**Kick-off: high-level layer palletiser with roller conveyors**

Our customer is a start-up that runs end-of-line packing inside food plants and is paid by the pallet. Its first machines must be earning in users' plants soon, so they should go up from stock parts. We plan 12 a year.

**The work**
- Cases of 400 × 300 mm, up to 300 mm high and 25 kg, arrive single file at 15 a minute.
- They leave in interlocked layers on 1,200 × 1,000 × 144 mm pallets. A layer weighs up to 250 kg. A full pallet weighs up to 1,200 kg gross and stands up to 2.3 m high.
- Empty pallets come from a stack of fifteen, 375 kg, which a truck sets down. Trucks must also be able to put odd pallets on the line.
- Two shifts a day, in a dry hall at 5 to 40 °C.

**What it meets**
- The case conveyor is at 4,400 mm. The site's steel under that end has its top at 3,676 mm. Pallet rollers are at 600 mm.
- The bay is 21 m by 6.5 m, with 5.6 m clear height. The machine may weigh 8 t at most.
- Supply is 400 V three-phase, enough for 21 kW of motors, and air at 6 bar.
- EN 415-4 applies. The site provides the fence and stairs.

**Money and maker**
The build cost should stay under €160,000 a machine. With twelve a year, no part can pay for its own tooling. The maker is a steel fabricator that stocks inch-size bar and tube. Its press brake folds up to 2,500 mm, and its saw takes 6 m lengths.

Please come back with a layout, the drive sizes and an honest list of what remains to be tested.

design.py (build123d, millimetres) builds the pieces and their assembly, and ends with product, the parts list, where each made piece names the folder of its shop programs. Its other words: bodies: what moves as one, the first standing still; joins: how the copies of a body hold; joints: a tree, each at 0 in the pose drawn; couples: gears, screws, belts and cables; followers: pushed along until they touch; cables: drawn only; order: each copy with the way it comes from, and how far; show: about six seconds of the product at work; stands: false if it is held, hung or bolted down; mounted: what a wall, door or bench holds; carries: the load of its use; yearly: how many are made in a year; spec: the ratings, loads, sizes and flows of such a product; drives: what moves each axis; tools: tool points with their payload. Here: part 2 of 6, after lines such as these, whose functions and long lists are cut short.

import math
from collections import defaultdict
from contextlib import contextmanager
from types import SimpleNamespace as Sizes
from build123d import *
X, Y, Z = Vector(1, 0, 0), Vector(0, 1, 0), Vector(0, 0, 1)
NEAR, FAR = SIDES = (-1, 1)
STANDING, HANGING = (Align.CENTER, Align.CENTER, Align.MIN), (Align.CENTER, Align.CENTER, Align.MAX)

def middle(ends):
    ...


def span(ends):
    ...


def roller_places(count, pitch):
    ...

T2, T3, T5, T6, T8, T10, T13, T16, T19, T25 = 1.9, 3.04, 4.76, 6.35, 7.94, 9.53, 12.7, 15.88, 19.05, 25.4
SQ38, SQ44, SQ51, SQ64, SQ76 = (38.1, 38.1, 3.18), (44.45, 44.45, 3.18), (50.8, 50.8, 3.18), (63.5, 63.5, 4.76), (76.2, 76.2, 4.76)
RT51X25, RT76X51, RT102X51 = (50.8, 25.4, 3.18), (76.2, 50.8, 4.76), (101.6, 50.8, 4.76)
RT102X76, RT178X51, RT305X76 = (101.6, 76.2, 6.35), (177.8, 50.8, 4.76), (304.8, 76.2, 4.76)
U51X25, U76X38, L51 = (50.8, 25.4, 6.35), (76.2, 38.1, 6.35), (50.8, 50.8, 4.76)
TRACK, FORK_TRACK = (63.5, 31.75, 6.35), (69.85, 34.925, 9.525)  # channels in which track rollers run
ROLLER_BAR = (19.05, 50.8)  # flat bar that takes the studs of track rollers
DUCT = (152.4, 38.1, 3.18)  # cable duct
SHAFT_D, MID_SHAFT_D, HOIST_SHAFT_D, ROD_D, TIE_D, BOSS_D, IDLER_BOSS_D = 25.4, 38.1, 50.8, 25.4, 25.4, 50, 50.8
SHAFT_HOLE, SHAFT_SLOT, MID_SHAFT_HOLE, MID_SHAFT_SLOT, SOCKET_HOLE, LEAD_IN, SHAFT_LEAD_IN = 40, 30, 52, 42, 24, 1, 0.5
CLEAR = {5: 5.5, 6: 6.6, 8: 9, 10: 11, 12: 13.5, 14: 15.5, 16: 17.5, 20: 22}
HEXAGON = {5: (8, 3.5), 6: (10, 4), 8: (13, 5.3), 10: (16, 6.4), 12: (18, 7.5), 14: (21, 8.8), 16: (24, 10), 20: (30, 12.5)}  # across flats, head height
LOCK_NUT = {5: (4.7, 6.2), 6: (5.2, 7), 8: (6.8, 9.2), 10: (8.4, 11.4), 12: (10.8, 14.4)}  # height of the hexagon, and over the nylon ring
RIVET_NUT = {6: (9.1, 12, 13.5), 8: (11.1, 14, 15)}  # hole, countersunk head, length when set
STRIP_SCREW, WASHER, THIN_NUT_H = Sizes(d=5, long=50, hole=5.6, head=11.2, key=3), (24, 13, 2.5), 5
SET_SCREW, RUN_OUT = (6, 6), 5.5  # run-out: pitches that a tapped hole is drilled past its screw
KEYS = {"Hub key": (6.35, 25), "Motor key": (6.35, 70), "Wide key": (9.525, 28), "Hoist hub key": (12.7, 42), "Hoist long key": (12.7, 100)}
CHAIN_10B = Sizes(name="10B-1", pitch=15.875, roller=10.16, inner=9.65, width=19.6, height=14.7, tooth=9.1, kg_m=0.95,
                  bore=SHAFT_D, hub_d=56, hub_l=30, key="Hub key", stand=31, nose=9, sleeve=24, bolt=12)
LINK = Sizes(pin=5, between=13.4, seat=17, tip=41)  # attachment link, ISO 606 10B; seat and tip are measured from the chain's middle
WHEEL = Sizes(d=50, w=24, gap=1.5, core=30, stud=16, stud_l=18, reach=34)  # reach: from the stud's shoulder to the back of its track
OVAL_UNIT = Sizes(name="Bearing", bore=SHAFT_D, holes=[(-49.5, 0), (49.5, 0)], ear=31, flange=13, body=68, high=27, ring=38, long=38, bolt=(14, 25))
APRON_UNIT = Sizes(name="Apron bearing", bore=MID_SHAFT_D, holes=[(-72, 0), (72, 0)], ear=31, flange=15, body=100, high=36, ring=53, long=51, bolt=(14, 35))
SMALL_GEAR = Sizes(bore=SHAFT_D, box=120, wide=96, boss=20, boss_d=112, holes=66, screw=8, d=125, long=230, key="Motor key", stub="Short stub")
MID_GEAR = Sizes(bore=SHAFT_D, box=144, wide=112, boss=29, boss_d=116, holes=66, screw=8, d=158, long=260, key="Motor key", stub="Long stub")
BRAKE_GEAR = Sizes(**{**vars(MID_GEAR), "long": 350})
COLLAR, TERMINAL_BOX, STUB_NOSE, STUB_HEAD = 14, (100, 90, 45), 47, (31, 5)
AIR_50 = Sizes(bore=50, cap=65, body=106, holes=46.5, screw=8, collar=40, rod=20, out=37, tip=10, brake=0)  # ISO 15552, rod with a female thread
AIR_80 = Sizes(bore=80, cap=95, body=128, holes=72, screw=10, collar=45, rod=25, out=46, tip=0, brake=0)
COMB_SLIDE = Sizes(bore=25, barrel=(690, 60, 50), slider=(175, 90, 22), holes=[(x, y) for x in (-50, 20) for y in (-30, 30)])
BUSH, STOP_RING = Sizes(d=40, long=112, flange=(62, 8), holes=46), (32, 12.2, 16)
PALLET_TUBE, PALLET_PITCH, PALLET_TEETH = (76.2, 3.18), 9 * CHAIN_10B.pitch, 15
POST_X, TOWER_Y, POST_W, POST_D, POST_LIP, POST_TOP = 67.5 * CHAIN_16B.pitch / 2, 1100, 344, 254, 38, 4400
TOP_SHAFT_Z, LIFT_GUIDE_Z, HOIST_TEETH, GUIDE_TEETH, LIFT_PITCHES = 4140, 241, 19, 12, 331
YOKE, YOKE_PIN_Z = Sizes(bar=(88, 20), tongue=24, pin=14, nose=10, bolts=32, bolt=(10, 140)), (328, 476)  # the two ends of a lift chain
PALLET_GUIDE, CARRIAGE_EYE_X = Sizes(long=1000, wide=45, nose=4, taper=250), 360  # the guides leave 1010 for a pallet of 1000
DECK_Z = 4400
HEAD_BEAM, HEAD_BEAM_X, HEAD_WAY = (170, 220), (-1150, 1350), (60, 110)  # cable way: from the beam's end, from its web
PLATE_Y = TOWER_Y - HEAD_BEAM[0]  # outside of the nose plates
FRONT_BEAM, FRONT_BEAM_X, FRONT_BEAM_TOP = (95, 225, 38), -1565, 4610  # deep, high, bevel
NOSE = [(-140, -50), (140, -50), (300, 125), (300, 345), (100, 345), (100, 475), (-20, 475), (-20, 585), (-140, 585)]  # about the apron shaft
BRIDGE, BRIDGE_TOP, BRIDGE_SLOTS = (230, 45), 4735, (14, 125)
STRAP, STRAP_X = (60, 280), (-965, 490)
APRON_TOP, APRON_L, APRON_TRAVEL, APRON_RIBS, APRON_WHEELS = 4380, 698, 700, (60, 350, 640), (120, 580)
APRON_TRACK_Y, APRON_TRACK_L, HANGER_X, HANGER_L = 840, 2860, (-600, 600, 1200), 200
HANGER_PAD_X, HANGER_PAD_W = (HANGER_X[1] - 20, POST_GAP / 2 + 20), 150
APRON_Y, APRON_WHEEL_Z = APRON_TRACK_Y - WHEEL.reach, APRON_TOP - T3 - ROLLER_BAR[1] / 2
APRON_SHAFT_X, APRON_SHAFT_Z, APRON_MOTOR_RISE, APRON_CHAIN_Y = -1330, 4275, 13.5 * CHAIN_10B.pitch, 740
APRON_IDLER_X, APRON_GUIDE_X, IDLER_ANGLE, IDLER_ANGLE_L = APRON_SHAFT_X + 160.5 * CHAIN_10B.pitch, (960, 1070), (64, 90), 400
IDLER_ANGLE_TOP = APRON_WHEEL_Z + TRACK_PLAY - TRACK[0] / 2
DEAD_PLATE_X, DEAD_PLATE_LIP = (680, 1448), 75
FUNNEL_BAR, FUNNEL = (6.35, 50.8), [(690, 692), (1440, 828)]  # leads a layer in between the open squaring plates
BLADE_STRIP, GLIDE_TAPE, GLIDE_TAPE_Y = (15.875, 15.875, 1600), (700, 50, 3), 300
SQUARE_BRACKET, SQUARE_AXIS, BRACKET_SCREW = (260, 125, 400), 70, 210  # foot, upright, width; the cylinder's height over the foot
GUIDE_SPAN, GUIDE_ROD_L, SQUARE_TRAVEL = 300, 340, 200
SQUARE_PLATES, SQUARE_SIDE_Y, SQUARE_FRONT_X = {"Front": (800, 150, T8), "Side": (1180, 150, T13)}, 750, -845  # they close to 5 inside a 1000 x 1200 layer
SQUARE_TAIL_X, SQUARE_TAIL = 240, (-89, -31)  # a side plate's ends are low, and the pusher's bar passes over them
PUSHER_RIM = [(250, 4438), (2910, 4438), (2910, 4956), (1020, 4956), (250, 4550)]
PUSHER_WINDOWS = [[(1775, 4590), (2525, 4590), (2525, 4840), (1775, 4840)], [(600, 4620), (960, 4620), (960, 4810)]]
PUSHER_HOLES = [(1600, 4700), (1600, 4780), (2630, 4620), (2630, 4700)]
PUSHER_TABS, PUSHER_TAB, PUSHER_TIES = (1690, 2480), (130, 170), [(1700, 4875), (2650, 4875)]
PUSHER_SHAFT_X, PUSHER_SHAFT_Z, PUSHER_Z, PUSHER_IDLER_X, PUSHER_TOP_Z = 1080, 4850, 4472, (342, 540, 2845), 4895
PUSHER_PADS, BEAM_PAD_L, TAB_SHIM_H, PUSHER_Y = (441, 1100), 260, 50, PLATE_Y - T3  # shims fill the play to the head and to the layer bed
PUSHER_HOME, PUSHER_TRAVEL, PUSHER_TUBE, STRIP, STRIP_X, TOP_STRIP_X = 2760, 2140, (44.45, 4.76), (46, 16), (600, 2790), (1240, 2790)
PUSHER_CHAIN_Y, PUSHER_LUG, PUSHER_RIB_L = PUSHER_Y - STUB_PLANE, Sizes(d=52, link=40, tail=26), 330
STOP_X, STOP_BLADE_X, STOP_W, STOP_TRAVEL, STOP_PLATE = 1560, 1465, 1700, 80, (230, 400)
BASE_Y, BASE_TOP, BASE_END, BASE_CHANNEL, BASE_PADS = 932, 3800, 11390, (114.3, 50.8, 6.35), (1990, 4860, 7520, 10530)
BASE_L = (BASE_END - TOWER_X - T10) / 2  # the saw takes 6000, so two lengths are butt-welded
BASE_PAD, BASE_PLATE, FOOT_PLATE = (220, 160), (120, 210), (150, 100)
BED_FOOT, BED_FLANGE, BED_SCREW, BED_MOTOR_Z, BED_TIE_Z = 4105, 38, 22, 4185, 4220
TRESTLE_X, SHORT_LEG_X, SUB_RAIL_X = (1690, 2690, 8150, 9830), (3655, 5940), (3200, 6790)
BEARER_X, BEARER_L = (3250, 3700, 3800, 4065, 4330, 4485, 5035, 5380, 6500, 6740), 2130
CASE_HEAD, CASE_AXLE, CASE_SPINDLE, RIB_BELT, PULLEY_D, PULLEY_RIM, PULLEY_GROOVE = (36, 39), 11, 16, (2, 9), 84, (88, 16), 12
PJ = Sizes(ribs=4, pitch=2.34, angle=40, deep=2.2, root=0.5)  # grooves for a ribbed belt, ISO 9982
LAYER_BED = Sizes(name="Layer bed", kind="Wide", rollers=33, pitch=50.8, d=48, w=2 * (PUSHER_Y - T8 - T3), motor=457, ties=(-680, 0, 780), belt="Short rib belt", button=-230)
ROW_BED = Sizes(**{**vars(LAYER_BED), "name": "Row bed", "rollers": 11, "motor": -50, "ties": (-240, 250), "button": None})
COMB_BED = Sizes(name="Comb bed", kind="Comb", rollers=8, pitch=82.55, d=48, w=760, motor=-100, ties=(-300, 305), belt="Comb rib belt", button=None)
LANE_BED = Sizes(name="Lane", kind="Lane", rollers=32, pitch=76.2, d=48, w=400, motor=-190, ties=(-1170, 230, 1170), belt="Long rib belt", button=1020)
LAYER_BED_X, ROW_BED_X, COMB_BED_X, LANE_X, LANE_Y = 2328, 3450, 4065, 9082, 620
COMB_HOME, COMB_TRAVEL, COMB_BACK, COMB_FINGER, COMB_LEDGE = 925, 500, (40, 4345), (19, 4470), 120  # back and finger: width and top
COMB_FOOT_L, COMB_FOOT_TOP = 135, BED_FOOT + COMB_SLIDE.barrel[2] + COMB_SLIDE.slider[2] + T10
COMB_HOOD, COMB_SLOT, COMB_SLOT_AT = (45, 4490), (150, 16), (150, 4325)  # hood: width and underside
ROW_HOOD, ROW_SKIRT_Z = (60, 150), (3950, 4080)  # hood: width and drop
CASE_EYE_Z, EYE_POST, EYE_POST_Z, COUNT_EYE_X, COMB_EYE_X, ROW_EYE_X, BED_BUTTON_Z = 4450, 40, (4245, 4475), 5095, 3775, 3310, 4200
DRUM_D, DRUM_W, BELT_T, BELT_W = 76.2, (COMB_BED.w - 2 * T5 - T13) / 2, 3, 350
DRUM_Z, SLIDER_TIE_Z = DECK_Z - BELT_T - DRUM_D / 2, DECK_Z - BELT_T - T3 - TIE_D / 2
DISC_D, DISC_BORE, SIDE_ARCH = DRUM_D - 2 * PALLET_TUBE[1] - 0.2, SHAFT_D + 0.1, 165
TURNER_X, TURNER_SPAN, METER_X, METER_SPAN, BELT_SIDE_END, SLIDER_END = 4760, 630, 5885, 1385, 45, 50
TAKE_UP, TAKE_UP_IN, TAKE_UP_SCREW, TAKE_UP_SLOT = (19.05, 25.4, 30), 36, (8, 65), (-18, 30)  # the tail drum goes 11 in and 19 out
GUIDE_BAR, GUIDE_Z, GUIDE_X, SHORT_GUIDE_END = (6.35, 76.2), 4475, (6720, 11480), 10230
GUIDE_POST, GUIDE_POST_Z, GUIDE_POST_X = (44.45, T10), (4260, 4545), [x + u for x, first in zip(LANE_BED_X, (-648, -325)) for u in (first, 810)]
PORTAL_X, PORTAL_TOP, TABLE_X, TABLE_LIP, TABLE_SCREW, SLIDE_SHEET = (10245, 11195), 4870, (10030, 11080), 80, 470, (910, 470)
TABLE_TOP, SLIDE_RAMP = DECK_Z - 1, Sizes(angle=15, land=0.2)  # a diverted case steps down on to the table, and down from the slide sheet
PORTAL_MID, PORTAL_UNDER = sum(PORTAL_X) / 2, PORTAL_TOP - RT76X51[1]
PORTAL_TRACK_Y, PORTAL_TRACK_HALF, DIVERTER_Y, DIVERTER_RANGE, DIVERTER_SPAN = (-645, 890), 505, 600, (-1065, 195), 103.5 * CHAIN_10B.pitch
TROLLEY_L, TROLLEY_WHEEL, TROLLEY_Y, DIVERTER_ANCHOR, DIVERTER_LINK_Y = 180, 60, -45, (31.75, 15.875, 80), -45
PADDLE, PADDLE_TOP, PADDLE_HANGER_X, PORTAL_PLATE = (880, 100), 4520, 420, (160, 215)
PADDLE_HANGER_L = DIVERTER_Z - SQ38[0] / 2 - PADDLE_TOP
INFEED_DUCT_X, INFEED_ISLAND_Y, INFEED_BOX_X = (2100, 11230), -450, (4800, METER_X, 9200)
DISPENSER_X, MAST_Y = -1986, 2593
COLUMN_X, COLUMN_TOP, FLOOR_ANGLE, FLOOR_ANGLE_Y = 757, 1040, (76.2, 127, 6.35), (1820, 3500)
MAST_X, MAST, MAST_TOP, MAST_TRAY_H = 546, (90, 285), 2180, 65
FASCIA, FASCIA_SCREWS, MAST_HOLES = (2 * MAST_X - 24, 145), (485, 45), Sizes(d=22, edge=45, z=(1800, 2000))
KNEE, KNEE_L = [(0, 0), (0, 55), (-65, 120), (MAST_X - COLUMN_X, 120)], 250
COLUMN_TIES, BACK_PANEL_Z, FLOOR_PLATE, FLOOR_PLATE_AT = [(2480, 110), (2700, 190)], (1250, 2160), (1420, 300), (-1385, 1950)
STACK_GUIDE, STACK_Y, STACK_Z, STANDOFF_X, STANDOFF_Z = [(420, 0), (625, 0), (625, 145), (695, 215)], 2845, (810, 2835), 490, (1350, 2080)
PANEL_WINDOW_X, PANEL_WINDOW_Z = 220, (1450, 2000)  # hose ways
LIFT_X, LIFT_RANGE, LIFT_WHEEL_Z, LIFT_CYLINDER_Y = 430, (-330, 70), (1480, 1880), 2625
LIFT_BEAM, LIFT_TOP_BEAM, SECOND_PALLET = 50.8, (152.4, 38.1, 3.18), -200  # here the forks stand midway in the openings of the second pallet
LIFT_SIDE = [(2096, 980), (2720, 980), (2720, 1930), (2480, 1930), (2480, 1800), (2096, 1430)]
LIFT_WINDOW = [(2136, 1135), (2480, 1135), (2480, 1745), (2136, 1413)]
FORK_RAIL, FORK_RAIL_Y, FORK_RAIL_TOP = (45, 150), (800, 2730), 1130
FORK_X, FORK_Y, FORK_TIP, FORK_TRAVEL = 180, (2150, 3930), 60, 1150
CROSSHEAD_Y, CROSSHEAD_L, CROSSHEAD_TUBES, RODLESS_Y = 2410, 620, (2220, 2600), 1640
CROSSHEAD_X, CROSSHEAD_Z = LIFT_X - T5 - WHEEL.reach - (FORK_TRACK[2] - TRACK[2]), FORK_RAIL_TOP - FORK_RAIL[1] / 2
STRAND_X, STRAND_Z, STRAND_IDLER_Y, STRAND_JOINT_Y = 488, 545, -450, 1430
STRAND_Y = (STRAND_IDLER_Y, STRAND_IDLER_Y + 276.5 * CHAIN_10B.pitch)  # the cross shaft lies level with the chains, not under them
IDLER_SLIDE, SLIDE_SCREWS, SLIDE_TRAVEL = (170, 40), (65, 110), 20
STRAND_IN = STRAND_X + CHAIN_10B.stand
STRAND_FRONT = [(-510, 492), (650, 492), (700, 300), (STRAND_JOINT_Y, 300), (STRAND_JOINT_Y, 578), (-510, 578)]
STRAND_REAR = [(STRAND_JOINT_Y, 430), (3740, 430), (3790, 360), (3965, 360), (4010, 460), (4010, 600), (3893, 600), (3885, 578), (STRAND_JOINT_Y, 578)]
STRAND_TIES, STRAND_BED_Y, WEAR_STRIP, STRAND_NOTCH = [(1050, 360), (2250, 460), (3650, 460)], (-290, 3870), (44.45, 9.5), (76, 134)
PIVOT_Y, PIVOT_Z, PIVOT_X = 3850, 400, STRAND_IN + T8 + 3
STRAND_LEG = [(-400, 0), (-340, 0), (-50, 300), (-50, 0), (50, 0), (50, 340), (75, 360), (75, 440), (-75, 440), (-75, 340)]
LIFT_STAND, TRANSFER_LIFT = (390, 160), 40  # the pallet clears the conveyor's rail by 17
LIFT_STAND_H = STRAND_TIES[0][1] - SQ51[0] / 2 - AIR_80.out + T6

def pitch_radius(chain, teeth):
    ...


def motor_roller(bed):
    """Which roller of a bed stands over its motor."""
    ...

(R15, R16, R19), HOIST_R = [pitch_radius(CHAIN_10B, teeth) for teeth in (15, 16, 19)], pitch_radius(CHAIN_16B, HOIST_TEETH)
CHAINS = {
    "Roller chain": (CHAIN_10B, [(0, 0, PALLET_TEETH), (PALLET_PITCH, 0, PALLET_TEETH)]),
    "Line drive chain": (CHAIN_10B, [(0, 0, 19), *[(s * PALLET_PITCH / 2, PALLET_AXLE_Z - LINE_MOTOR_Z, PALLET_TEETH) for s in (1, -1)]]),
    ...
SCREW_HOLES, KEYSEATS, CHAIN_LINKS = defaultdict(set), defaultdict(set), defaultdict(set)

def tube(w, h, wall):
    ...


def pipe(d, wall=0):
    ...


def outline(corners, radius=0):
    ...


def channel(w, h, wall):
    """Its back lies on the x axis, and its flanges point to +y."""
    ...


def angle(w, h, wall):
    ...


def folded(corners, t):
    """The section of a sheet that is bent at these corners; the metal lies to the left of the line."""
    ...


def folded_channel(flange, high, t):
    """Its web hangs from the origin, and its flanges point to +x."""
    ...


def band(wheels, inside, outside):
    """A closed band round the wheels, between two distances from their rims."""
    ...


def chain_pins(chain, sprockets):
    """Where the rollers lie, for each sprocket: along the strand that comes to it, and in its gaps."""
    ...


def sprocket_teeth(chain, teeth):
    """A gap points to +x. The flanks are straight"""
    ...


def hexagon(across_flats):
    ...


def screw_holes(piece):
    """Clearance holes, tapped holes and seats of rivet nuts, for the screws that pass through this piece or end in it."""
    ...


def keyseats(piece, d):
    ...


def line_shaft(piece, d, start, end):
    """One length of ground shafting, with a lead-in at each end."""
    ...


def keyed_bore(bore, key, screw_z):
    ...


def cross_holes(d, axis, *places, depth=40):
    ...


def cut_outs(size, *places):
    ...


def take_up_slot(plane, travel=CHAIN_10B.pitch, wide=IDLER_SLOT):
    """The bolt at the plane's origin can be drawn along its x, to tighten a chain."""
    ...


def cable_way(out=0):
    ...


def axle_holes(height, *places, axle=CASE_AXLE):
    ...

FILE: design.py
def make_chain_yoke():
    """Its tongue is pinned between the plates of a connecting link, ISO 606 16B."""
    with BuildPart() as p:
        with BuildSketch():
            Rectangle(*YOKE.bar, align=(Align.CENTER, Align.MAX))
            Rectangle(YOKE.tongue, YOKE.pin + YOKE.nose, align=(Align.CENTER, Align.MIN))
        extrude(amount=T19 / 2, both=True)
        fillet(p.edges().filter_by(Axis.Z).sort_by_distance((0, 0, 0))[:2], 2)
        cross_holes(8.4, X, (0, YOKE.pin, 0))
        screw_holes("Chain yoke")
    return p.part


def make_pallet_guide():
    with BuildPart() as p:
        guide = PALLET_GUIDE
        half = [(guide.long / 2, 0), (guide.long / 2, guide.nose), (guide.long / 2 - guide.taper, guide.wide)]
        extrude(outline([*half, *[(-x, y) for x, y in half[::-1]]]), T10 / 2, both=True)
    return p.part


# ======== Made pieces: layer head ========

def make_head_beam():
    with BuildPart() as p:
        extrude(folded_channel(*HEAD_BEAM, T5), span(HEAD_BEAM_X) / 2, both=True)
        for s in SIDES:
            extrude(Plane((HEAD_WAY[1], -HEAD_BEAM[1], s * (span(HEAD_BEAM_X) / 2 - HEAD_WAY[0])), X, Y) * cable_way(), T13, both=True, mode=Mode.SUBTRACT)
        screw_holes("Head beam")
    return p.part


def make_front_beam():
    with BuildPart() as p:
        deep, high, bevel = FRONT_BEAM
        extrude(folded([(deep, 0), (bevel, 0), (0, -bevel), (0, -high), (deep, -high)], T5), TOWER_Y, both=True)
        screw_holes("Front beam")
    return p.part


def nose_plate():
    extrude(outline(NOSE, 8), T8 / 2, both=True)
    cut_outs((MID_SHAFT_SLOT, 100, 20), (0, -50, 0))
    Hole(MID_SHAFT_HOLE / 2)


def make_near_nose_plate():
    with BuildPart() as p:
        nose_plate()
        cross_holes(SHAFT_HOLE, Z, (0, APRON_MOTOR_RISE, 0))
        screw_holes("Near nose plate")
    return p.part


def make_far_nose_plate():
    with BuildPart() as p:
        nose_plate()
        screw_holes("Far nose plate")
    return p.part


def make_bridge():
    with BuildPart() as p:
        extrude(folded_channel(BRIDGE[1], BRIDGE[0], T3), PLATE_Y - T8, both=True)
        with BuildSketch(Plane.YZ):
            with Locations((-BRIDGE[0] / 2, 0)), GridLocations(0, BRIDGE_SLOTS[1], 1, BRIDGE_SLOTS[0]):
                SlotOverall(BRIDGE[0] - 60, 16)
        extrude(amount=T3, mode=Mode.SUBTRACT)
    return p.part


def make_head_cross_tube():
    with BuildPart() as p:
        extrude(tube(*RT102X51), PLATE_Y - T8, both=True)
        screw_holes("Head cross tube")
    return p.part


def make_beam_pad():
    with BuildPart() as p:
        Box(BEAM_PAD_L, HEAD_BEAM[1] - 2 * T5, T13)  # takes the bolts of the pusher frame and its front idlers
        screw_holes("Beam pad")
    return p.part


def make_head_strap():
    with BuildPart() as p:
        with BuildSketch():
            RectangleRounded(*STRAP, 8)
        extrude(amount=T8 / 2, both=True)
        screw_holes("Head strap")
    return p.part


def make_apron_track():
    with BuildPart() as p:
        extrude(channel(*TRACK), APRON_TRACK_L / 2, both=True)
        screw_holes("Apron track")
    return p.part


def make_track_hanger():
    with BuildPart() as p:
        extrude(outline([(0, 0), (0, -78), (60, -78), (HANGER_L, -20), (HANGER_L, 0)]), T13 / 2, both=True)
    return p.part


def make_hanger_pad():
    """It lies on the head beam's lower flange, and leads a track hanger's load on to the post's cap"""
    with BuildPart() as p:
        Box(span(HANGER_PAD_X), HANGER_PAD_W, T13)
    return p.part


def make_track_block():
    with BuildPart() as p:
        extrude(tube(*SQ51), (PLATE_Y - T8 - APRON_TRACK_Y) / 2, both=True)
    return p.part


def make_idler_angle():
    with BuildPart() as p:
        extrude(folded([(0, IDLER_ANGLE[1]), (0, 0), (IDLER_ANGLE[0], 0)], T8), IDLER_ANGLE_L / 2, both=True)
        for s in SIDES:
            take_up_slot(Plane((0, IDLER_ANGLE_TOP - APRON_SHAFT_Z, s * (APRON_IDLER_X - APRON_GUIDE_X[1])), s * Z, X))
        screw_holes("Idler angle")
    return p.part


def make_apron_plate():
    with BuildPart() as p:
        Box(APRON_L, 2 * APRON_Y, T3)
    return p.part


def make_apron_rib():
    with BuildPart() as p:
        extrude(tube(*RT51X25), APRON_Y - ROLLER_BAR[0], both=True)
    return p.part


def make_apron_bar():
    with BuildPart() as p:
        Box(*ROLLER_BAR, APRON_L)
        screw_holes("Apron bar")
    return p.part


def apron_anchor(piece, strand):
    """Hangs from the first rib, beside the chain; the origin lies between the strands."""
    top, half = APRON_TOP - T3 - RT51X25[1] - APRON_SHAFT_Z, RT51X25[0] / 2
    extrude(outline([(-half, strand - 14), (half, strand - 14), (half, top), (-half, top)]), T10 / 2, both=True)
    screw_holes(piece)


def make_front_apron_anchor():
    with BuildPart() as p:
        apron_anchor("Front apron anchor", R19)
    return p.part


def make_rear_apron_anchor():
    with BuildPart() as p:
        apron_anchor("Rear apron anchor", -R19)
    return p.part


def make_apron_shaft():
    with BuildPart() as p:
        line_shaft("Apron shaft", MID_SHAFT_D, -PLATE_Y - APRON_UNIT.long - 2, PLATE_Y + APRON_UNIT.long + 2)
    return p.part


def make_dead_plate():
    with BuildPart() as p:
        extrude(folded([(0, -DEAD_PLATE_LIP), (0, 0), (-span(DEAD_PLATE_X), 0)], T6), APRON_TRACK_Y - 2, both=True)
        screw_holes("Dead plate")
    return p.part


def make_funnel_bar():
    with BuildPart() as p:
        Box(*FUNNEL_BAR, math.dist(*FUNNEL))
    return p.part


def make_blade_strip():
    with BuildPart() as p:
        Box(*BLADE_STRIP)
        screw_holes("Blade strip")
    return p.part


def make_cylinder_bracket():
    with BuildPart() as p:
        foot, high, wide = SQUARE_BRACKET
        extrude(folded([(0, high), (0, 0), (foot, 0)], T8), wide / 2, both=True)
        cross_holes(AIR_50.collar + 0.5, X, (0, SQUARE_AXIS, 0))
        cross_holes(BUSH.d + 0.5, X, *[(0, SQUARE_AXIS, s * GUIDE_SPAN / 2) for s in SIDES])
        screw_holes("Cylinder bracket")
    return p.part


def make_guide_rod():
    with BuildPart() as p:
        line_shaft("Guide rod", ROD_D, -GUIDE_ROD_L / 2, GUIDE_ROD_L / 2)
        screw_holes("Guide rod")
    return p.part


def squaring_plate(where, t=None):
    long, high, own = SQUARE_PLATES[where]
    foot, top = SQUARE_TAIL
    half = [(long / 2, -high / 2), (long / 2, high / 2)] if where == "Front" else [(long / 2, foot), (long / 2, top), (SQUARE_TAIL_X, top), (SQUARE_TAIL_X, high / 2)]
    extrude(outline([*half, *[(-x, y) for x, y in half[::-1]]], 10), (t or own) / 2, both=True)


def squaring_pad(where):
    squaring_plate(where, T13)
    cross_holes(CLEAR[20], Z, *[(x, 0, 0) for x in roller_places(3, GUIDE_SPAN / 2)])  # clear the bolt heads


def make_front_squaring_plate():
    with BuildPart() as p:
        squaring_plate("Front")
        screw_holes("Front squaring plate")
    return p.part


def make_side_squaring_plate():
    with BuildPart() as p:
        squaring_plate("Side")
        screw_holes("Side squaring plate")
    return p.part


def make_front_squaring_pad():
    with BuildPart() as p:
        squaring_pad("Front")
        screw_holes("Front squaring pad")
    return p.part


def make_side_squaring_pad():
    with BuildPart() as p:
        squaring_pad("Side")
        screw_holes("Side squaring pad")
    return p.part


def pusher_plate():
    with BuildSketch(mode=Mode.PRIVATE) as plate:
        with Locations((-PUSHER_SHAFT_X, -PUSHER_SHAFT_Z)):
            add(outline(PUSHER_RIM, 25))
            with Locations(*[(x, PUSHER_RIM[0][1]) for x in PUSHER_TABS]):
                RectangleRounded(PUSHER_TAB[0], 2 * PUSHER_TAB[1], 15)
            for window in PUSHER_WINDOWS:
                add(outline(window, 20), mode=Mode.SUBTRACT)
            with Locations(*PUSHER_HOLES):
                Circle(CLEAR[12] / 2, mode=Mode.SUBTRACT)
        Circle(SHAFT_HOLE / 2, mode=Mode.SUBTRACT)
        Rectangle(SHAFT_SLOT, 150, align=(Align.CENTER, Align.MIN), mode=Mode.SUBTRACT)
    extrude(plate.sketch, T8 / 2, both=True)
    take_up_slot(Plane((*CHAINS["Pusher chain"][1][-2][:2], 0), X, Z), 2 * CHAIN_10B.pitch)


def make_near_pusher_plate():
    with BuildPart() as p:
        pusher_plate()
        screw_holes("Near pusher plate")
    return p.part


def make_far_pusher_plate():
    with BuildPart() as p:
        pusher_plate()
        screw_holes("Far pusher plate")
    return p.part


def make_pusher_tie():
    with BuildPart() as p:
        extrude(tube(*SQ51), PUSHER_Y - T8, both=True)
    return p.part


def make_pusher_brace():
    with BuildPart() as p:
        extrude(tube(*RT51X25), math.dist(*PUSHER_RIM[3:]) / 2, both=True)
    return p.part


def make_pusher_rib():
    with BuildPart() as p:
        extrude(tube(*RT51X25), PUSHER_RIB_L / 2, both=True)
    return p.part


def make_pad_shim():
    with BuildPart() as p:
        Box(BEAM_PAD_L, HEAD_BEAM[1] - 2 * T5, T3)
        screw_holes("Pad shim")
    return p.part


def make_tab_shim():
    with BuildPart() as p:
        Box(PUSHER_TAB[0], TAB_SHIM_H, T3)
        screw_holes("Tab shim")
    return p.part


def make_pusher_shaft():
    with BuildPart() as p:
        line_shaft("Pusher shaft", SHAFT_D, -PUSHER_Y - gear_height(BRAKE_GEAR), PUSHER_Y + OVAL_UNIT.long + 2)
    return p.part


def make_pusher_bar():
    with BuildPart() as p:
        extrude(pipe(*PUSHER_TUBE), PUSHER_CHAIN_Y - LINK.seat - T10, both=True)
    return p.part


def make_pusher_lug():
    with BuildPart() as p:
        rim = band([(0, 0, PUSHER_LUG.d / 2), (PUSHER_LUG.link + CHAIN_10B.pitch / 2, 0, PUSHER_LUG.tail / 2)], -1, 0)
        extrude(Face(rim.face().outer_wire()), T10 / 2, both=True)
        screw_holes("Pusher lug")
    return p.part


def make_pusher_strip():
    with BuildPart() as p:
        Box(*STRIP, span(STRIP_X))
        screw_holes("Pusher strip")
    return p.part


def make_top_strip():
    with BuildPart() as p:
        Box(*STRIP, span(TOP_STRIP_X))
        screw_holes("Top strip")
    return p.part


def make_stop_plate():
    with BuildPart() as p:
        with Locations((STOP_PLATE[0] / 2 - 65, 0)):
            Box(*STOP_PLATE, T8)
        Hole(AIR_50.collar / 2 + 0.25)
        cross_holes(BUSH.d + 0.5, Z, *[(0, s * GUIDE_SPAN / 2, 0) for s in SIDES])
        screw_holes("Stop plate")
    return p.part


def make_stop_blade():
    with BuildPart() as p:
        extrude(folded([(0, DECK_Z - 5 - BED_FOOT - AIR_50.out), (0, 0), (STOP_X - STOP_BLADE_X + 30, 0)], T5), STOP_W / 2, both=True)
        screw_holes("Stop blade")
    return p.part


# ======== Made pieces: infeed frame ========

def make_base_channel():
    with BuildPart() as p:
        extrude(channel(*BASE_CHANNEL), BASE_L / 2, both=True)
        screw_holes("Base channel")
    return p.part


def make_base_plate():
    with BuildPart() as p:
        Box(*BASE_PLATE, T10)
        screw_holes("Base plate")
    return p.part


def make_base_pad():
    with BuildPart() as p:
        Box(*BASE_PAD, T10)
        with GridLocations(BASE_PAD[0] - 50, BASE_PAD[1] - 34, 2, 2):
            Hole(CLEAR[10] / 2)  # M10 bolts into the site's steel
    return p.part


def make_foot_plate():
    with BuildPart() as p:
        Box(*FOOT_PLATE, T8)
        screw_holes("Foot plate")
    return p.part


def make_trestle_leg():
    with BuildPart() as p:
        extrude(tube(*SQ64), (BED_FOOT - SQ64[0] - BASE_TOP - T8) / 2, both=True)
    return p.part


def make_trestle_beam():
    with BuildPart() as p:
        extrude(tube(*SQ64), BASE_Y + SQ64[0] / 2, both=True)
        screw_holes("Trestle beam")
    return p.part


def make_short_leg():
    with BuildPart() as p:
        extrude(tube(*SQ51), (BED_FOOT - RT102X51[0] - SQ51[0] - BASE_TOP - T8) / 2, both=True)
    return p.part


def make_sub_rail():
    with BuildPart() as p:
        extrude(tube(*SQ51), span(SUB_RAIL_X) / 2, both=True)
        screw_holes("Sub rail")
    return p.part


def make_bearer():
    with BuildPart() as p:
        extrude(tube(*RT102X51), BEARER_L / 2, both=True)
        screw_holes("Bearer")
    return p.part


def make_lane_bearer():
    with BuildPart() as p:
        extrude(tube(*RT102X51), BEARER_L / 2, both=True)
        screw_holes("Lane bearer")
    return p.part


def make_infeed_duct():
    with BuildPart() as p:
        extrude(channel(*DUCT), span(INFEED_DUCT_X) / 4, both=True)
        screw_holes("Infeed duct")
    return p.part


# ======== Made pieces: roller beds and belts ========

def side_section(length, top):
    """The web stands on the origin and the foot points to +x."""
    extrude(folded([(0, top - BED_FOOT), (0, 0), (T5 + BED_FLANGE, 0)], T5), length / 2, both=True)


def side_arch(between_feet, z=0):
    cut_outs((4 * BED_FLANGE, 2 * SIDE_ARCH, between_feet - 80), (0, 0, z))


def bed_side(bed, driven=False):
    side_section(bed.rollers * bed.pitch, DECK_Z - 2)
    places = roller_places(bed.rollers, bed.pitch)
    axle_holes(DECK_Z - bed.d / 2 - BED_FOOT, *places)
    if driven:
        cross_holes(SHAFT_HOLE, X, (0, BED_MOTOR_Z - BED_FOOT, -places[motor_roller(bed)]))


def lane_slots():
    with BuildSketch(Plane((0, 185, 0), Z, X), mode=Mode.PRIVATE) as slots:
        with Locations(*[(s * x, 0) for s in SIDES for x in (150, 490, 990)]):
            SlotOverall(140, 22)
    extrude(slots.sketch, T5, mode=Mode.SUBTRACT)


def make_layer_bed_drive_side():
    with BuildPart() as p:
        bed_side(LAYER_BED, driven=True)
        screw_holes("Layer bed drive side")
    return p.part


def make_layer_bed_side():
    with BuildPart() as p:
        bed_side(LAYER_BED)
        screw_holes("Layer bed side")
    return p.part


def make_row_bed_drive_side():
    with BuildPart() as p:
        bed_side(ROW_BED, driven=True)
        screw_holes("Row bed drive side")
    return p.part


def make_row_bed_side():
    with BuildPart() as p:
        bed_side(ROW_BED)
        screw_holes("Row bed side")
    return p.part


def make_row_bed_hood():
    with BuildPart() as p:
        extrude(folded([(0, -ROW_HOOD[1]), (0, 0), (-ROW_BED.rollers * ROW_BED.pitch, 0)], T3), ROW_HOOD[0] / 2, both=True)
    return p.part


def make_row_bed_skirt():
    with BuildPart() as p:
        with BuildSketch():
            RectangleRounded(span(BEARER_X[:2]) + RT102X51[1], span(ROW_SKIRT_Z), 5)
        extrude(amount=T3 / 2, both=True)
    return p.part


def make_comb_bed_drive_side():
    with BuildPart() as p:
        bed_side(COMB_BED, driven=True)
        screw_holes("Comb bed drive side")
    return p.part


def make_comb_bed_side():
    """It rises behind the comb, and is folded over toward it."""
    with BuildPart() as p:
        wide, top = COMB_HOOD[0], COMB_HOOD[1] - BED_FOOT
        extrude(folded([(-wide, top), (0, top), (0, 0), (T5 + BED_FLANGE, 0)], T5), COMB_BED.rollers * COMB_BED.pitch / 2, both=True)
        axle_holes(DECK_Z - COMB_BED.d / 2 - BED_FOOT, *roller_places(COMB_BED.rollers, COMB_BED.pitch))
        with BuildSketch(Plane((0, COMB_SLOT_AT[1] - BED_FOOT, COMB_SLOT_AT[0]), Z, X)):
            SlotOverall(*COMB_SLOT)
        extrude(amount=T5, mode=Mode.SUBTRACT)
        screw_holes("Comb bed side")
    return p.part


def make_lane_drive_side():
    with BuildPart() as p:
        bed_side(LANE_BED, driven=True)
        lane_slots()
        screw_holes("Lane drive side")
    return p.part


def make_lane_side():
    with BuildPart() as p:
        bed_side(LANE_BED)
        lane_slots()
        screw_holes("Lane side")
    return p.part


def make_wide_tie():
    with BuildPart() as p:
        Cylinder(TIE_D / 2, LAYER_BED.w - 2 * T5)
        screw_holes("Wide tie")
    return p.part


def make_comb_tie():
    with BuildPart() as p:
        Cylinder(TIE_D / 2, COMB_BED.w - 2 * T5)
        screw_holes("Comb tie")
    return p.part


def make_lane_tie():
    with BuildPart() as p:
        Cylinder(TIE_D / 2, LANE_BED.w - 2 * T5)
        screw_holes("Lane tie")
    return p.part


def stub(piece, gear):
    """Its head bears on the gearbox's hollow shaft; the origin lies in the gearbox's flange."""
    top = gear_height(gear)
    r, head, c = SHAFT_D / 2, STUB_HEAD[0] / 2, LEAD_IN
    half = [(0, -STUB_NOSE), (r - c, -STUB_NOSE), (r, c - STUB_NOSE), (r, top), (head, top), (head, top + STUB_HEAD[1]), (0, top + STUB_HEAD[1])]
    revolve(Plane.XZ * outline(half), Axis.Z)
    keyseats(piece, SHAFT_D)


def make_short_stub():
    with BuildPart() as p:
        stub("Short stub", SMALL_GEAR)
    return p.part


def make_long_stub():
    with BuildPart() as p:
        stub("Long stub", MID_GEAR)
    return p.part


def make_bed_pulley():
    with BuildPart() as p:
        r, rim, side, groove, hub, end = PULLEY_D / 2, PULLEY_RIM[0] / 2, PULLEY_RIM[1] / 2, PULLEY_GROOVE / 2, CHAIN_10B.hub_d / 2, hub_end(CHAIN_10B)
        root, mouth = PJ.root / 2, PJ.root / 2 + PJ.deep * math.tan(math.radians(PJ.angle / 2))
        vees = [corner for z in roller_places(PJ.ribs, PJ.pitch) for corner in ((r, z - mouth), (r - PJ.deep, z - root), (r - PJ.deep, z + root), (r, z + mouth))]
        half = [(0, -side), (rim, -side), (rim, -groove), (r, -groove), *vees, (r, groove), (rim, groove), (rim, side), (hub, side), (hub, end - LEAD_IN), (hub - LEAD_IN, end), (0, end)]
        revolve(Plane.XZ * outline(half), Axis.Z)
        keyed_bore(SHAFT_D, "Hub key", end - 8)
    return p.part


def make_row_comb():
    fingers, top = roller_places(COMB_BED.rollers - 1, COMB_BED.pitch), COMB_BACK[1] - COMB_FOOT_TOP
    half = [(COMB_SLIDE.slider[1] / 2, 0), *[(fingers[-1] + COMB_FINGER[0] / 2, y) for y in (top - COMB_BACK[0], top)]]
    with BuildPart() as p:
        with BuildSketch():
            add(outline([*half, *[(-x, y) for x, y in half[::-1]]]))
            with Locations(*[(x, top) for x in fingers]):  # fingers rise between the rollers
                Rectangle(COMB_FINGER[0], COMB_FINGER[1] - COMB_BACK[1], align=(Align.CENTER, Align.MIN))
        extrude(amount=T13 / 2, both=True)
    return p.part


def make_comb_foot():
    with BuildPart() as p:
        Box(COMB_FOOT_L, COMB_SLIDE.slider[1], T10)
        screw_holes("Comb foot")
    return p.part


def make_comb_ledge():
    with BuildPart() as p:
        Box(COMB_BED.rollers * COMB_BED.pitch, COMB_LEDGE, T5)
    return p.part


def make_eye_post():
    with BuildPart() as p:
        with BuildSketch():
            RectangleRounded(EYE_POST, span(EYE_POST_Z), 8)
        extrude(amount=T5 / 2, both=True)
        screw_holes("Eye post")
    return p.part


def make_turner_side():
    with BuildPart() as p:
        side_section(TURNER_SPAN + 2 * BELT_SIDE_END, DECK_Z - 2)
        axle_holes(DRUM_Z - BED_FOOT, -TURNER_SPAN / 2, TURNER_SPAN / 2)
        side_arch(span(BEARER_X[5:7]))
        screw_holes("Turner side")
    return p.part


def make_turner_spine():
    with BuildPart() as p:
        with BuildSketch():
            SlotCenterToCenter(TURNER_SPAN, DRUM_D)
            with GridLocations(TURNER_SPAN, 0, 2, 1):
                add(hexagon(CASE_AXLE + 0.3), mode=Mode.SUBTRACT)
        extrude(amount=T13 / 2, both=True)
    return p.part


def make_slider_tie():
    with BuildPart() as p:
        Box(TIE_D, TIE_D, DRUM_W)
        screw_holes("Slider tie")
    return p.part


def make_turner_slider():
    with BuildPart() as p:
        Box(TURNER_SPAN - 2 * SLIDER_END, DRUM_W - 10, T3)
    return p.part


def make_meter_slider():
    with BuildPart() as p:
        Box(METER_SPAN - 2 * SLIDER_END, DRUM_W - 10, T3)
    return p.part


def meter_side(hand):
    side_section(METER_SPAN + 2 * BELT_SIDE_END + 16, DECK_Z + 6)
    side_arch(span(BEARER_X[7:9]), hand * (middle(BEARER_X[7:9]) - METER_X))
    cross_holes(SHAFT_HOLE, X, (0, DRUM_Z - BED_FOOT, -hand * METER_SPAN / 2))
    cut_outs((20, CASE_AXLE + 0.3, span(TAKE_UP_SLOT)), (0, DRUM_Z - BED_FOOT, hand * (METER_SPAN / 2 + middle(TAKE_UP_SLOT))))


def make_meter_drive_side():
    with BuildPart() as p:
        meter_side(NEAR)
        screw_holes("Meter drive side")
    return p.part


def make_meter_side():
    with BuildPart() as p:
        meter_side(FAR)
        screw_holes("Meter side")
    return p.part


def make_bearing_pad():
    with BuildPart() as p:
        with BuildSketch():
            SlotOverall(2 * OVAL_UNIT.holes[1][0] + OVAL_UNIT.ear + 4, OVAL_UNIT.body + 4)
        extrude(amount=T13 / 2, both=True)
        Hole(SHAFT_HOLE / 2)
        screw_holes("Bearing pad")
    return p.part


def make_take_up_block():
    with BuildPart() as p:
        Box(*TAKE_UP)
        screw_holes("Take-up block")
    return p.part


def make_drum_tube():
    with BuildPart() as p:
        extrude(pipe(*PALLET_TUBE), BELT_W / 2, both=True)
    return p.part


def make_drum_disc():
    with BuildPart() as p:
        Cylinder(DISC_D / 2, 12, align=STANDING)
        chamfer(p.edges().filter_by(GeomType.CIRCLE), LEAD_IN)
        Hole(DISC_BORE / 2)
    return p.part


def make_drum_shaft():
    with BuildPart() as p:
        Cylinder(SHAFT_D / 2, DRUM_W + 2 * T5 + T13 + OVAL_UNIT.long + gear_height(SMALL_GEAR))
        keyseats("Drum shaft", SHAFT_D)
    return p.part


def make_lane_guide():
    with BuildPart() as p:
        Box(*GUIDE_BAR, span(GUIDE_X))
    return p.part


def make_short_lane_guide():
    with BuildPart() as p:
        Box(*GUIDE_BAR, SHORT_GUIDE_END - GUIDE_X[0])
    return p.part


def make_guide_post():
    with BuildPart() as p:
        Box(*GUIDE_POST, span(GUIDE_POST_Z))
        screw_holes("Guide post")
    return p.part


# ======== Made pieces: portal and diverter ========

def make_portal_leg():
    with BuildPart() as p:
        extrude(tube(*SQ76), (PORTAL_UNDER - BASE_TOP - T8) / 2, both=True)
    return p.part


def make_portal_beam():
    with BuildPart() as p:
        extrude(tube(*RT76X51), BASE_Y + SQ76[0] / 2, both=True)
    return p.part


def make_portal_bearer():
    with BuildPart() as p:
        extrude(tube(*SQ64), BASE_Y - SQ76[0] / 2, both=True)
        screw_holes("Portal bearer")
    return p.part


def make_portal_side():
    with BuildPart() as p:
        extrude(tube(*SQ51), (span(PORTAL_X) - RT76X51[0]) / 2, both=True)
    return p.part


def make_portal_track():
    with BuildPart() as p:
        extrude(channel(*TRACK), span(PORTAL_TRACK_Y) / 2, both=True)
        screw_holes("Portal track")
    return p.part


def make_portal_motor_plate():
    with BuildPart() as p:
        with Locations((0, 20)):
            Box(PORTAL_PLATE[0], PORTAL_PLATE[1] + 85, T8)
        Hole(SHAFT_HOLE / 2)
        screw_holes("Portal motor plate")
    return p.part


def make_portal_idler_plate():
    with BuildPart() as p:
        Box(*PORTAL_PLATE, T8)
        take_up_slot(Plane((0, 0, 0), Y, Z))
        screw_holes("Portal idler plate")
    return p.part


def make_trolley_bar():
    with BuildPart() as p:
        Box(*ROLLER_BAR, TROLLEY_L)
        screw_holes("Trolley bar")
    return p.part


def make_diverter_beam():
    with BuildPart() as p:
        extrude(tube(*SQ38), PORTAL_TRACK_HALF - WHEEL.reach - ROLLER_BAR[0], both=True)
    return p.part


def make_diverter_anchor():
    with BuildPart() as p:
        Box(*DIVERTER_ANCHOR)
        screw_holes("Diverter anchor")
    return p.part


def make_paddle_hanger():
    with BuildPart() as p:
        Box(TIE_D, TIE_D, PADDLE_HANGER_L)
    return p.part


def make_paddle():
    with BuildPart() as p:
        with BuildSketch():
            RectangleRounded(*PADDLE, 15)
        extrude(amount=T5 / 2, both=True)
    return p.part


def make_diverter_table():
    with BuildPart() as p:
        extrude(folded_channel(TABLE_LIP, 2 * LANE_Y - LANE_BED.w, T3), span(TABLE_X) / 2, both=True)
        screw_holes("Diverter table")
    return p.part


def make_slide_sheet():
    with BuildPart() as p:
        with BuildSketch():
            RectangleRounded(*SLIDE_SHEET, 10)
        extrude(amount=T2 / 2, both=True)
        ramp = math.radians(SLIDE_RAMP.angle)  # on the edge that the cases meet
        split(bisect_by=Plane((0, SLIDE_SHEET[1] / 2, SLIDE_RAMP.land - T2 / 2), z_dir=(0, math.sin(ramp), math.cos(ramp))), keep=Keep.BOTTOM)
    return p.part


# ======== Made pieces: pallet dispenser ========

def make_floor_angle():
    with BuildPart() as p:
        extrude(angle(*FLOOR_ANGLE), span(FLOOR_ANGLE_Y) / 2, both=True)
        cross_holes(CLEAR[12], Y, *[(45, 0, s * (span(FLOOR_ANGLE_Y) / 2 - 420)) for s in SIDES])  # M12 floor anchors
    return p.part


def make_angle_foot():
    with BuildPart() as p:
        extrude(tube(*SQ44), FLOOR_ANGLE[0] / 2, both=True)
    return p.part

def make_floor_plate():
    with BuildPart() as p:
        Box(*FLOOR_PLATE, T6)
        with GridLocations(FLOOR_PLATE[0] - 400, 0, 2, 1):
            Hole(CLEAR[12] / 2)  # M12 floor anchors
    return p.part


def make_column():
    with BuildPart() as p:
        extrude(tube(*RT305X76), (COLUMN_TOP - T6 - SQ44[0]) / 2, both=True)
    return p.part


def make_column_cap():
    with BuildPart() as p:
        with BuildSketch():
            RectangleRounded(*RT305X76[:2], 2 * RT305X76[2])
        extrude(amount=T6 / 2, both=True)
    return p.part


def make_column_tie():
    with BuildPart() as p:
        extrude(tube(*RT102X51), COLUMN_X - RT305X76[1], both=True)
    return p.part


def make_knee():
    with BuildPart() as p:
        extrude(folded(KNEE, T5), KNEE_L / 2, both=True)
    return p.part


def make_knee_gusset():
    with BuildPart() as p:
        extrude(outline([*KNEE, (KNEE[-1][0], 0)]), T6 / 2, both=True)
    return p.part


def make_mast_side():
    with BuildPart() as p:
        ends = (COLUMN_TOP, MAST_TOP - T13)
        extrude(folded_channel(*MAST, T5), span(ends) / 2, both=True)
        cross_holes(MAST_HOLES.d, X, *[(0, -MAST_HOLES.edge, z - middle(ends)) for z in MAST_HOLES.z])
        screw_holes("Mast side")
    return p.part


def make_mast_fascia():
    with BuildPart() as p:
        with BuildSketch():
            RectangleRounded(*FASCIA, 5)
        extrude(amount=T3 / 2, both=True)
        screw_holes("Mast fascia")
    return p.part


def make_mast_cap():
    with BuildPart() as p:
        Box(*MAST, T13)
        cut_outs((MAST[0], TRACK[0], 20), (T10, 0, 0))  # the track rollers go in here
        screw_holes("Mast cap")
    return p.part


def make_mast_tray():
    with BuildPart() as p:
        extrude(folded_channel(MAST_TRAY_H, MAST[1], T6), MAST_X, both=True)
        screw_holes("Mast tray")
    return p.part


def make_mast_panel():
    with BuildPart() as p:
        Box(2 * (MAST_X - 15), span(BACK_PANEL_Z), T3)
        for z in PANEL_WINDOW_Z:
            extrude(Pos(PANEL_WINDOW_X, z - middle(BACK_PANEL_Z)) * cable_way(), T3, both=True, mode=Mode.SUBTRACT)
        screw_holes("Mast panel")
    return p.part


def make_mast_track():
    with BuildPart() as p:
        extrude(channel(*TRACK), (MAST_TOP - COLUMN_TOP - 40) / 2, both=True)
    return p.part


def make_stack_guide():
    with BuildPart() as p:
        extrude(folded([(x - STACK_GUIDE[1][0], y) for x, y in STACK_GUIDE], T5), span(STACK_Z) / 2, both=True)
        screw_holes("Stack guide")
    return p.part


def make_guide_standoff():
    with BuildPart() as p:
        extrude(tube(*SQ51), (STACK_Y - MAST_Y - MAST[1] / 2 - T3) / 2, both=True)
    return p.part


def make_guide_top_bar():
    with BuildPart() as p:
        extrude(tube(*SQ38), STANDOFF_X + 60, both=True)
    return p.part


def make_lift_side():
    with BuildPart() as p:
        with BuildSketch():
            with Locations((-MAST_Y, -FORK_RAIL_TOP)):
                add(outline(LIFT_SIDE, 10))
                add(outline(LIFT_WINDOW, 15), mode=Mode.SUBTRACT)
        extrude(amount=T8 / 2, both=True)
    return p.part


def make_lift_top_beam():
    with BuildPart() as p:
        extrude(tube(*LIFT_TOP_BEAM), LIFT_X, both=True)
    return p.part


def make_lift_beam():
    with BuildPart() as p:
        Box(LIFT_BEAM, LIFT_BEAM, 2 * LIFT_X)
        screw_holes("Lift beam")
    return p.part


def make_wheel_boss():
    with BuildPart() as p:
        Cylinder(BOSS_D / 2, MAST_X - T5 - WHEEL.reach - LIFT_X - T8, align=STANDING)
        chamfer(p.edges().filter_by(GeomType.CIRCLE), LEAD_IN)
        Hole(WHEEL.stud / 2)
    return p.part


def make_fork_rail():
    with BuildPart() as p:
        extrude(folded_channel(*FORK_RAIL, T5), span(FORK_RAIL_Y) / 2, both=True)
    return p.part


def make_fork_track():
    with BuildPart() as p:
        extrude(channel(*FORK_TRACK), span(FORK_RAIL_Y) / 2, both=True)
    return p.part


def make_cylinder_bar():
    with BuildPart() as p:
        extrude(channel(*U76X38), LIFT_X - 1, both=True)
        screw_holes("Cylinder bar")
    return p.part


def make_crosshead_bar():
    with BuildPart() as p:
        Box(*ROLLER_BAR, CROSSHEAD_L)
        screw_holes("Crosshead bar")
    return p.part


def make_crosshead_tube():
    with BuildPart() as p:
        extrude(tube(*RT102X51), CROSSHEAD_X - ROLLER_BAR[0], both=True)
        screw_holes("Crosshead tube")
    return p.part


def make_fork():
    with BuildPart() as p:
        extrude(tube(*RT102X51), span(FORK_Y) + RT102X51[0])
        tip = math.radians(FORK_TIP)
        split(bisect_by=Plane((0, 0, span(FORK_Y)), z_dir=(0, math.sin(tip), math.cos(tip))), keep=Keep.BOTTOM)
    return p.part


# ======== Made pieces: chain transfer ========

def strand_plate(corners, y):
    extrude(outline([(u - y, v - STRAND_Z) for u, v in corners]), T8 / 2, both=True)


def rear_strand_plate():
    strand_plate(STRAND_REAR, STRAND_Y[1])
    cut_outs((SHAFT_SLOT, 100, 20), (0, 50, 0))
    Hole(SHAFT_HOLE / 2)
    cross_holes(SHAFT_D + 0.3, Z, (PIVOT_Y - STRAND_Y[1], PIVOT_Z - STRAND_Z, 0))


def make_front_strand_plate():
    with BuildPart() as p:
        strand_plate(STRAND_FRONT, STRAND_Y[0])
        screw_holes("Front strand plate")
    return p.part


def make_rear_strand_plate():
    with BuildPart() as p:
        rear_strand_plate()
        screw_holes("Rear strand plate")
    return p.part


def make_strand_motor_plate():
    with BuildPart() as p:
        rear_strand_plate()
        screw_holes("Strand motor plate")
    return p.part


def make_strand_bed():
    with BuildPart() as p:
        extrude(tube(*SQ44), span(STRAND_BED_Y) / 2, both=True)
        screw_holes("Strand bed")
    return p.part


def wear_strip_section():
    """The rollers of the chain, ISO 606 10B, run on the ridge."""
    (wide, high), chain = WEAR_STRIP, CHAIN_10B
    left, right = [wide / 2 - chain.stand + s * chain.tooth / 2 for s in SIDES]
    top = high + (chain.height - chain.roller) / 2
    return [(-wide / 2, 0), (wide / 2, 0), (wide / 2, high - 0.5), (right, high - 0.5), (right, top), (left, top), (left, high - 0.5), (-wide / 2, high - 0.5)]


def make_wear_strip():
    with BuildPart() as p:
        extrude(outline(wear_strip_section()), span(STRAND_BED_Y) / 4 - 2, both=True)
        screw_holes("Wear strip")
    return p.part


def make_idler_slide():
    with BuildPart() as p:
        with BuildSketch():
            with Locations(((IDLER_SLIDE[0] - IDLER_SLIDE[1]) / 2, 0)):
                RectangleRounded(*IDLER_SLIDE, 8)
        extrude(amount=T13 / 2, both=True)
        for x in SLIDE_SCREWS:
            take_up_slot(Plane((x, 0, 0), X, Z), SLIDE_TRAVEL, CLEAR[8])
        screw_holes("Idler slide")
    return p.part


def make_strand_tie():
    with BuildPart() as p:
        extrude(tube(*SQ51), STRAND_IN, both=True)
    return p.part


def make_transfer_shaft():
    with BuildPart() as p:
        line_shaft("Transfer shaft", SHAFT_D, -STRAND_IN - T8 - OVAL_UNIT.long - 2, STRAND_IN + T8 + gear_height(MID_GEAR))
    return p.part


def make_pivot_shaft():
    with BuildPart() as p:
        Cylinder(SHAFT_D / 2, 2 * (PIVOT_X + T13 + OVAL_UNIT.long))
    return p.part


def make_transfer_leg():
    with BuildPart() as p:
        extrude(outline(STRAND_LEG), T13 / 2, both=True)
        cross_holes(SHAFT_HOLE, Z, (0, PIVOT_Z - T6, 0))
        screw_holes("Transfer leg")
    return p.part


def make_transfer_foot():
    with BuildPart() as p:
        Box(90, 470, T6)
        with GridLocations(0, 140, 1, 2):
            Hole(CLEAR[12] / 2)  # M12 floor anchors
    return p.part


def make_lift_stand():
    with BuildPart() as p:
        half = [(LIFT_STAND[0] / 2 + 70, T6), (LIFT_STAND[0] / 2, T6), (LIFT_STAND[0] / 2, LIFT_STAND_H)]
        extrude(folded([*half, *[(-x, y) for x, y in half[::-1]]], T6), LIFT_STAND[1] / 2, both=True)
        cross_holes(AIR_80.collar + 0.5, Y, (0, LIFT_STAND_H, 0))
        cross_holes(CLEAR[12], Y, *[(s * (LIFT_STAND[0] / 2 + 45), 0, 0) for s in SIDES])  # M12 floor anchors
        screw_holes("Lift stand")
    return p.part


def make_sensor_bracket():
    with BuildPart() as p:
        extrude(folded([(0, 70), (0, 0), (40, 0)], T3), 25, both=True)
        screw_holes("Sensor bracket")
    return p.part


# ======== Bought parts ========

def make_bolt(d, length):
    with BuildPart() as p:
        extrude(hexagon(HEXAGON[d][0]), HEXAGON[d][1])
        Cylinder(d / 2, length, align=HANGING)
    return p.part


def make_nut(d, across_flats, high, over_ring=0):
    with BuildPart() as p:
        extrude(hexagon(across_flats), high)
        if over_ring:
            Cylinder(0.44 * across_flats, over_ring, align=STANDING)
        Hole(d / 2)
    return p.part


def make_lock_nut(d):
    return make_nut(d, HEXAGON[d][0], *LOCK_NUT[d])


def make_rivet_nut(d):
    """Its head lies flush, under z = 0. The fold behind the wall is left out"""
    hole, head, long = RIVET_NUT[d]
    with BuildPart() as p:
        Cylinder(hole / 2, long, align=HANGING)
        Cone(hole / 2, head / 2, (head - hole) / 2, align=HANGING)
        Hole(d / 2)
        Cylinder(CLEAR[d] / 2, long - d, align=HANGING, mode=Mode.SUBTRACT)
    return p.part


def make_washer(d, bore, high):
    with BuildPart() as p:
        Cylinder(d / 2, high, align=STANDING)
        Hole(bore / 2)
    return p.part


def make_set_screw():
    with BuildPart() as p:
        Cylinder(SET_SCREW[0] / 2, SET_SCREW[1], align=HANGING)
        extrude(hexagon(3), -2, mode=Mode.SUBTRACT)
    return p.part


def make_strip_screw():
    screw = STRIP_SCREW
    with BuildPart() as p:
        Cylinder(screw.d / 2, screw.long, align=HANGING)
        Cone(screw.d / 2, screw.head / 2, (screw.head - screw.d) / 2, align=HANGING)
        extrude(hexagon(screw.key), -2, mode=Mode.SUBTRACT)
    return p.part


def make_key(name):
    with BuildPart() as p:
        with BuildSketch():
            SlotOverall(KEYS[name][1], KEYS[name][0])
        extrude(amount=KEYS[name][0])
    return p.part


def make_chain(name):
    """Each row of side plates is drawn as one band, and the rollers of a free strand as one bar"""
    chain, sprockets = CHAINS[name]
    plates = band([(x, y, pitch_radius(chain, teeth)) for x, y, teeth in sprockets], -chain.height / 2, chain.height / 2)
    with BuildPart() as p:
        for z in (-chain.width / 2, chain.inner / 2):
            extrude(Plane.XY.offset(z) * plates, (chain.width - chain.inner) / 2, dir=Z)
        with BuildSketch():
            for strand, seated in chain_pins(chain, sprockets):
                with Locations(*strand[:2], *strand[2:][-2:], *seated):
                    Circle(chain.roller / 2)
                if free := strand[2:-2]:
                    with Locations((free[0] + free[-1]) / 2):
                        Rectangle((free[-1] - free[0]).length + chain.roller, chain.roller, rotation=X.get_signed_angle(strand[1] - strand[0], Z))
        extrude(amount=chain.inner / 2, both=True)
        for x, y, _ in sorted(CHAIN_LINKS[name]):  # an attachment link takes the place of two outer plates and their pins
            cut_outs((chain.pitch + chain.height + 0.4, 2 * chain.height, chain.width), *[(x, y, s * (LINK.between + chain.width - 0.1) / 2) for s in SIDES])
            cross_holes(LINK.pin + 0.1, Z, *[(x + s * chain.pitch / 2, y, 0) for s in SIDES])
        if name == "Lift chain":  # it is open at the carriage, and ends in two connecting links
            gap, centre = span(YOKE_PIN_Z), (HOIST_R, middle(YOKE_PIN_Z) - TOP_SHAFT_Z, 0)
            cut_outs((2 * chain.height, gap - chain.height, 2 * chain.width), centre)
            cut_outs((2 * chain.height, gap + chain.pitch, chain.between), centre)
            with Locations(centre), GridLocations(0, gap, 1, 2):
                Cylinder(chain.pin / 2, chain.width)
    return p.part


def make_attachment_link():
    """An outer link with a spacer, whose two pins are drawn out and threaded M5."""
    chain = CHAIN_10B
    with BuildPart() as p:
        for s, face in zip(SIDES, (chain.width / 2, LINK.seat)):
            with BuildSketch(Plane.XY.offset(s * LINK.between / 2)):
                SlotCenterToCenter(chain.pitch, chain.height)
            extrude(amount=s * (face - LINK.between / 2))
        with Locations((0, 0, -LINK.between / 2)), GridLocations(chain.pitch, 0, 2, 1):
            Cylinder(LINK.pin / 2, LINK.tip + LINK.between / 2, align=STANDING)
    return p.part


def hub_end(chain):
    return chain.hub_l - chain.tooth / 2


def make_sprocket(chain, teeth):
    with BuildPart() as p:
        extrude(sprocket_teeth(chain, teeth), chain.tooth / 2, both=True)
        Cylinder(chain.hub_d / 2, hub_end(chain), align=STANDING)
        keyed_bore(chain.bore, chain.key, hub_end(chain) - 8)
    return p.part


def make_idler(chain, teeth):
    with BuildPart() as p:
        extrude(sprocket_teeth(chain, teeth), chain.tooth / 2, both=True)
        Cylinder(chain.sleeve - 2, chain.tooth + 4)
        Hole(chain.sleeve / 2 + 0.05)
    return p.part
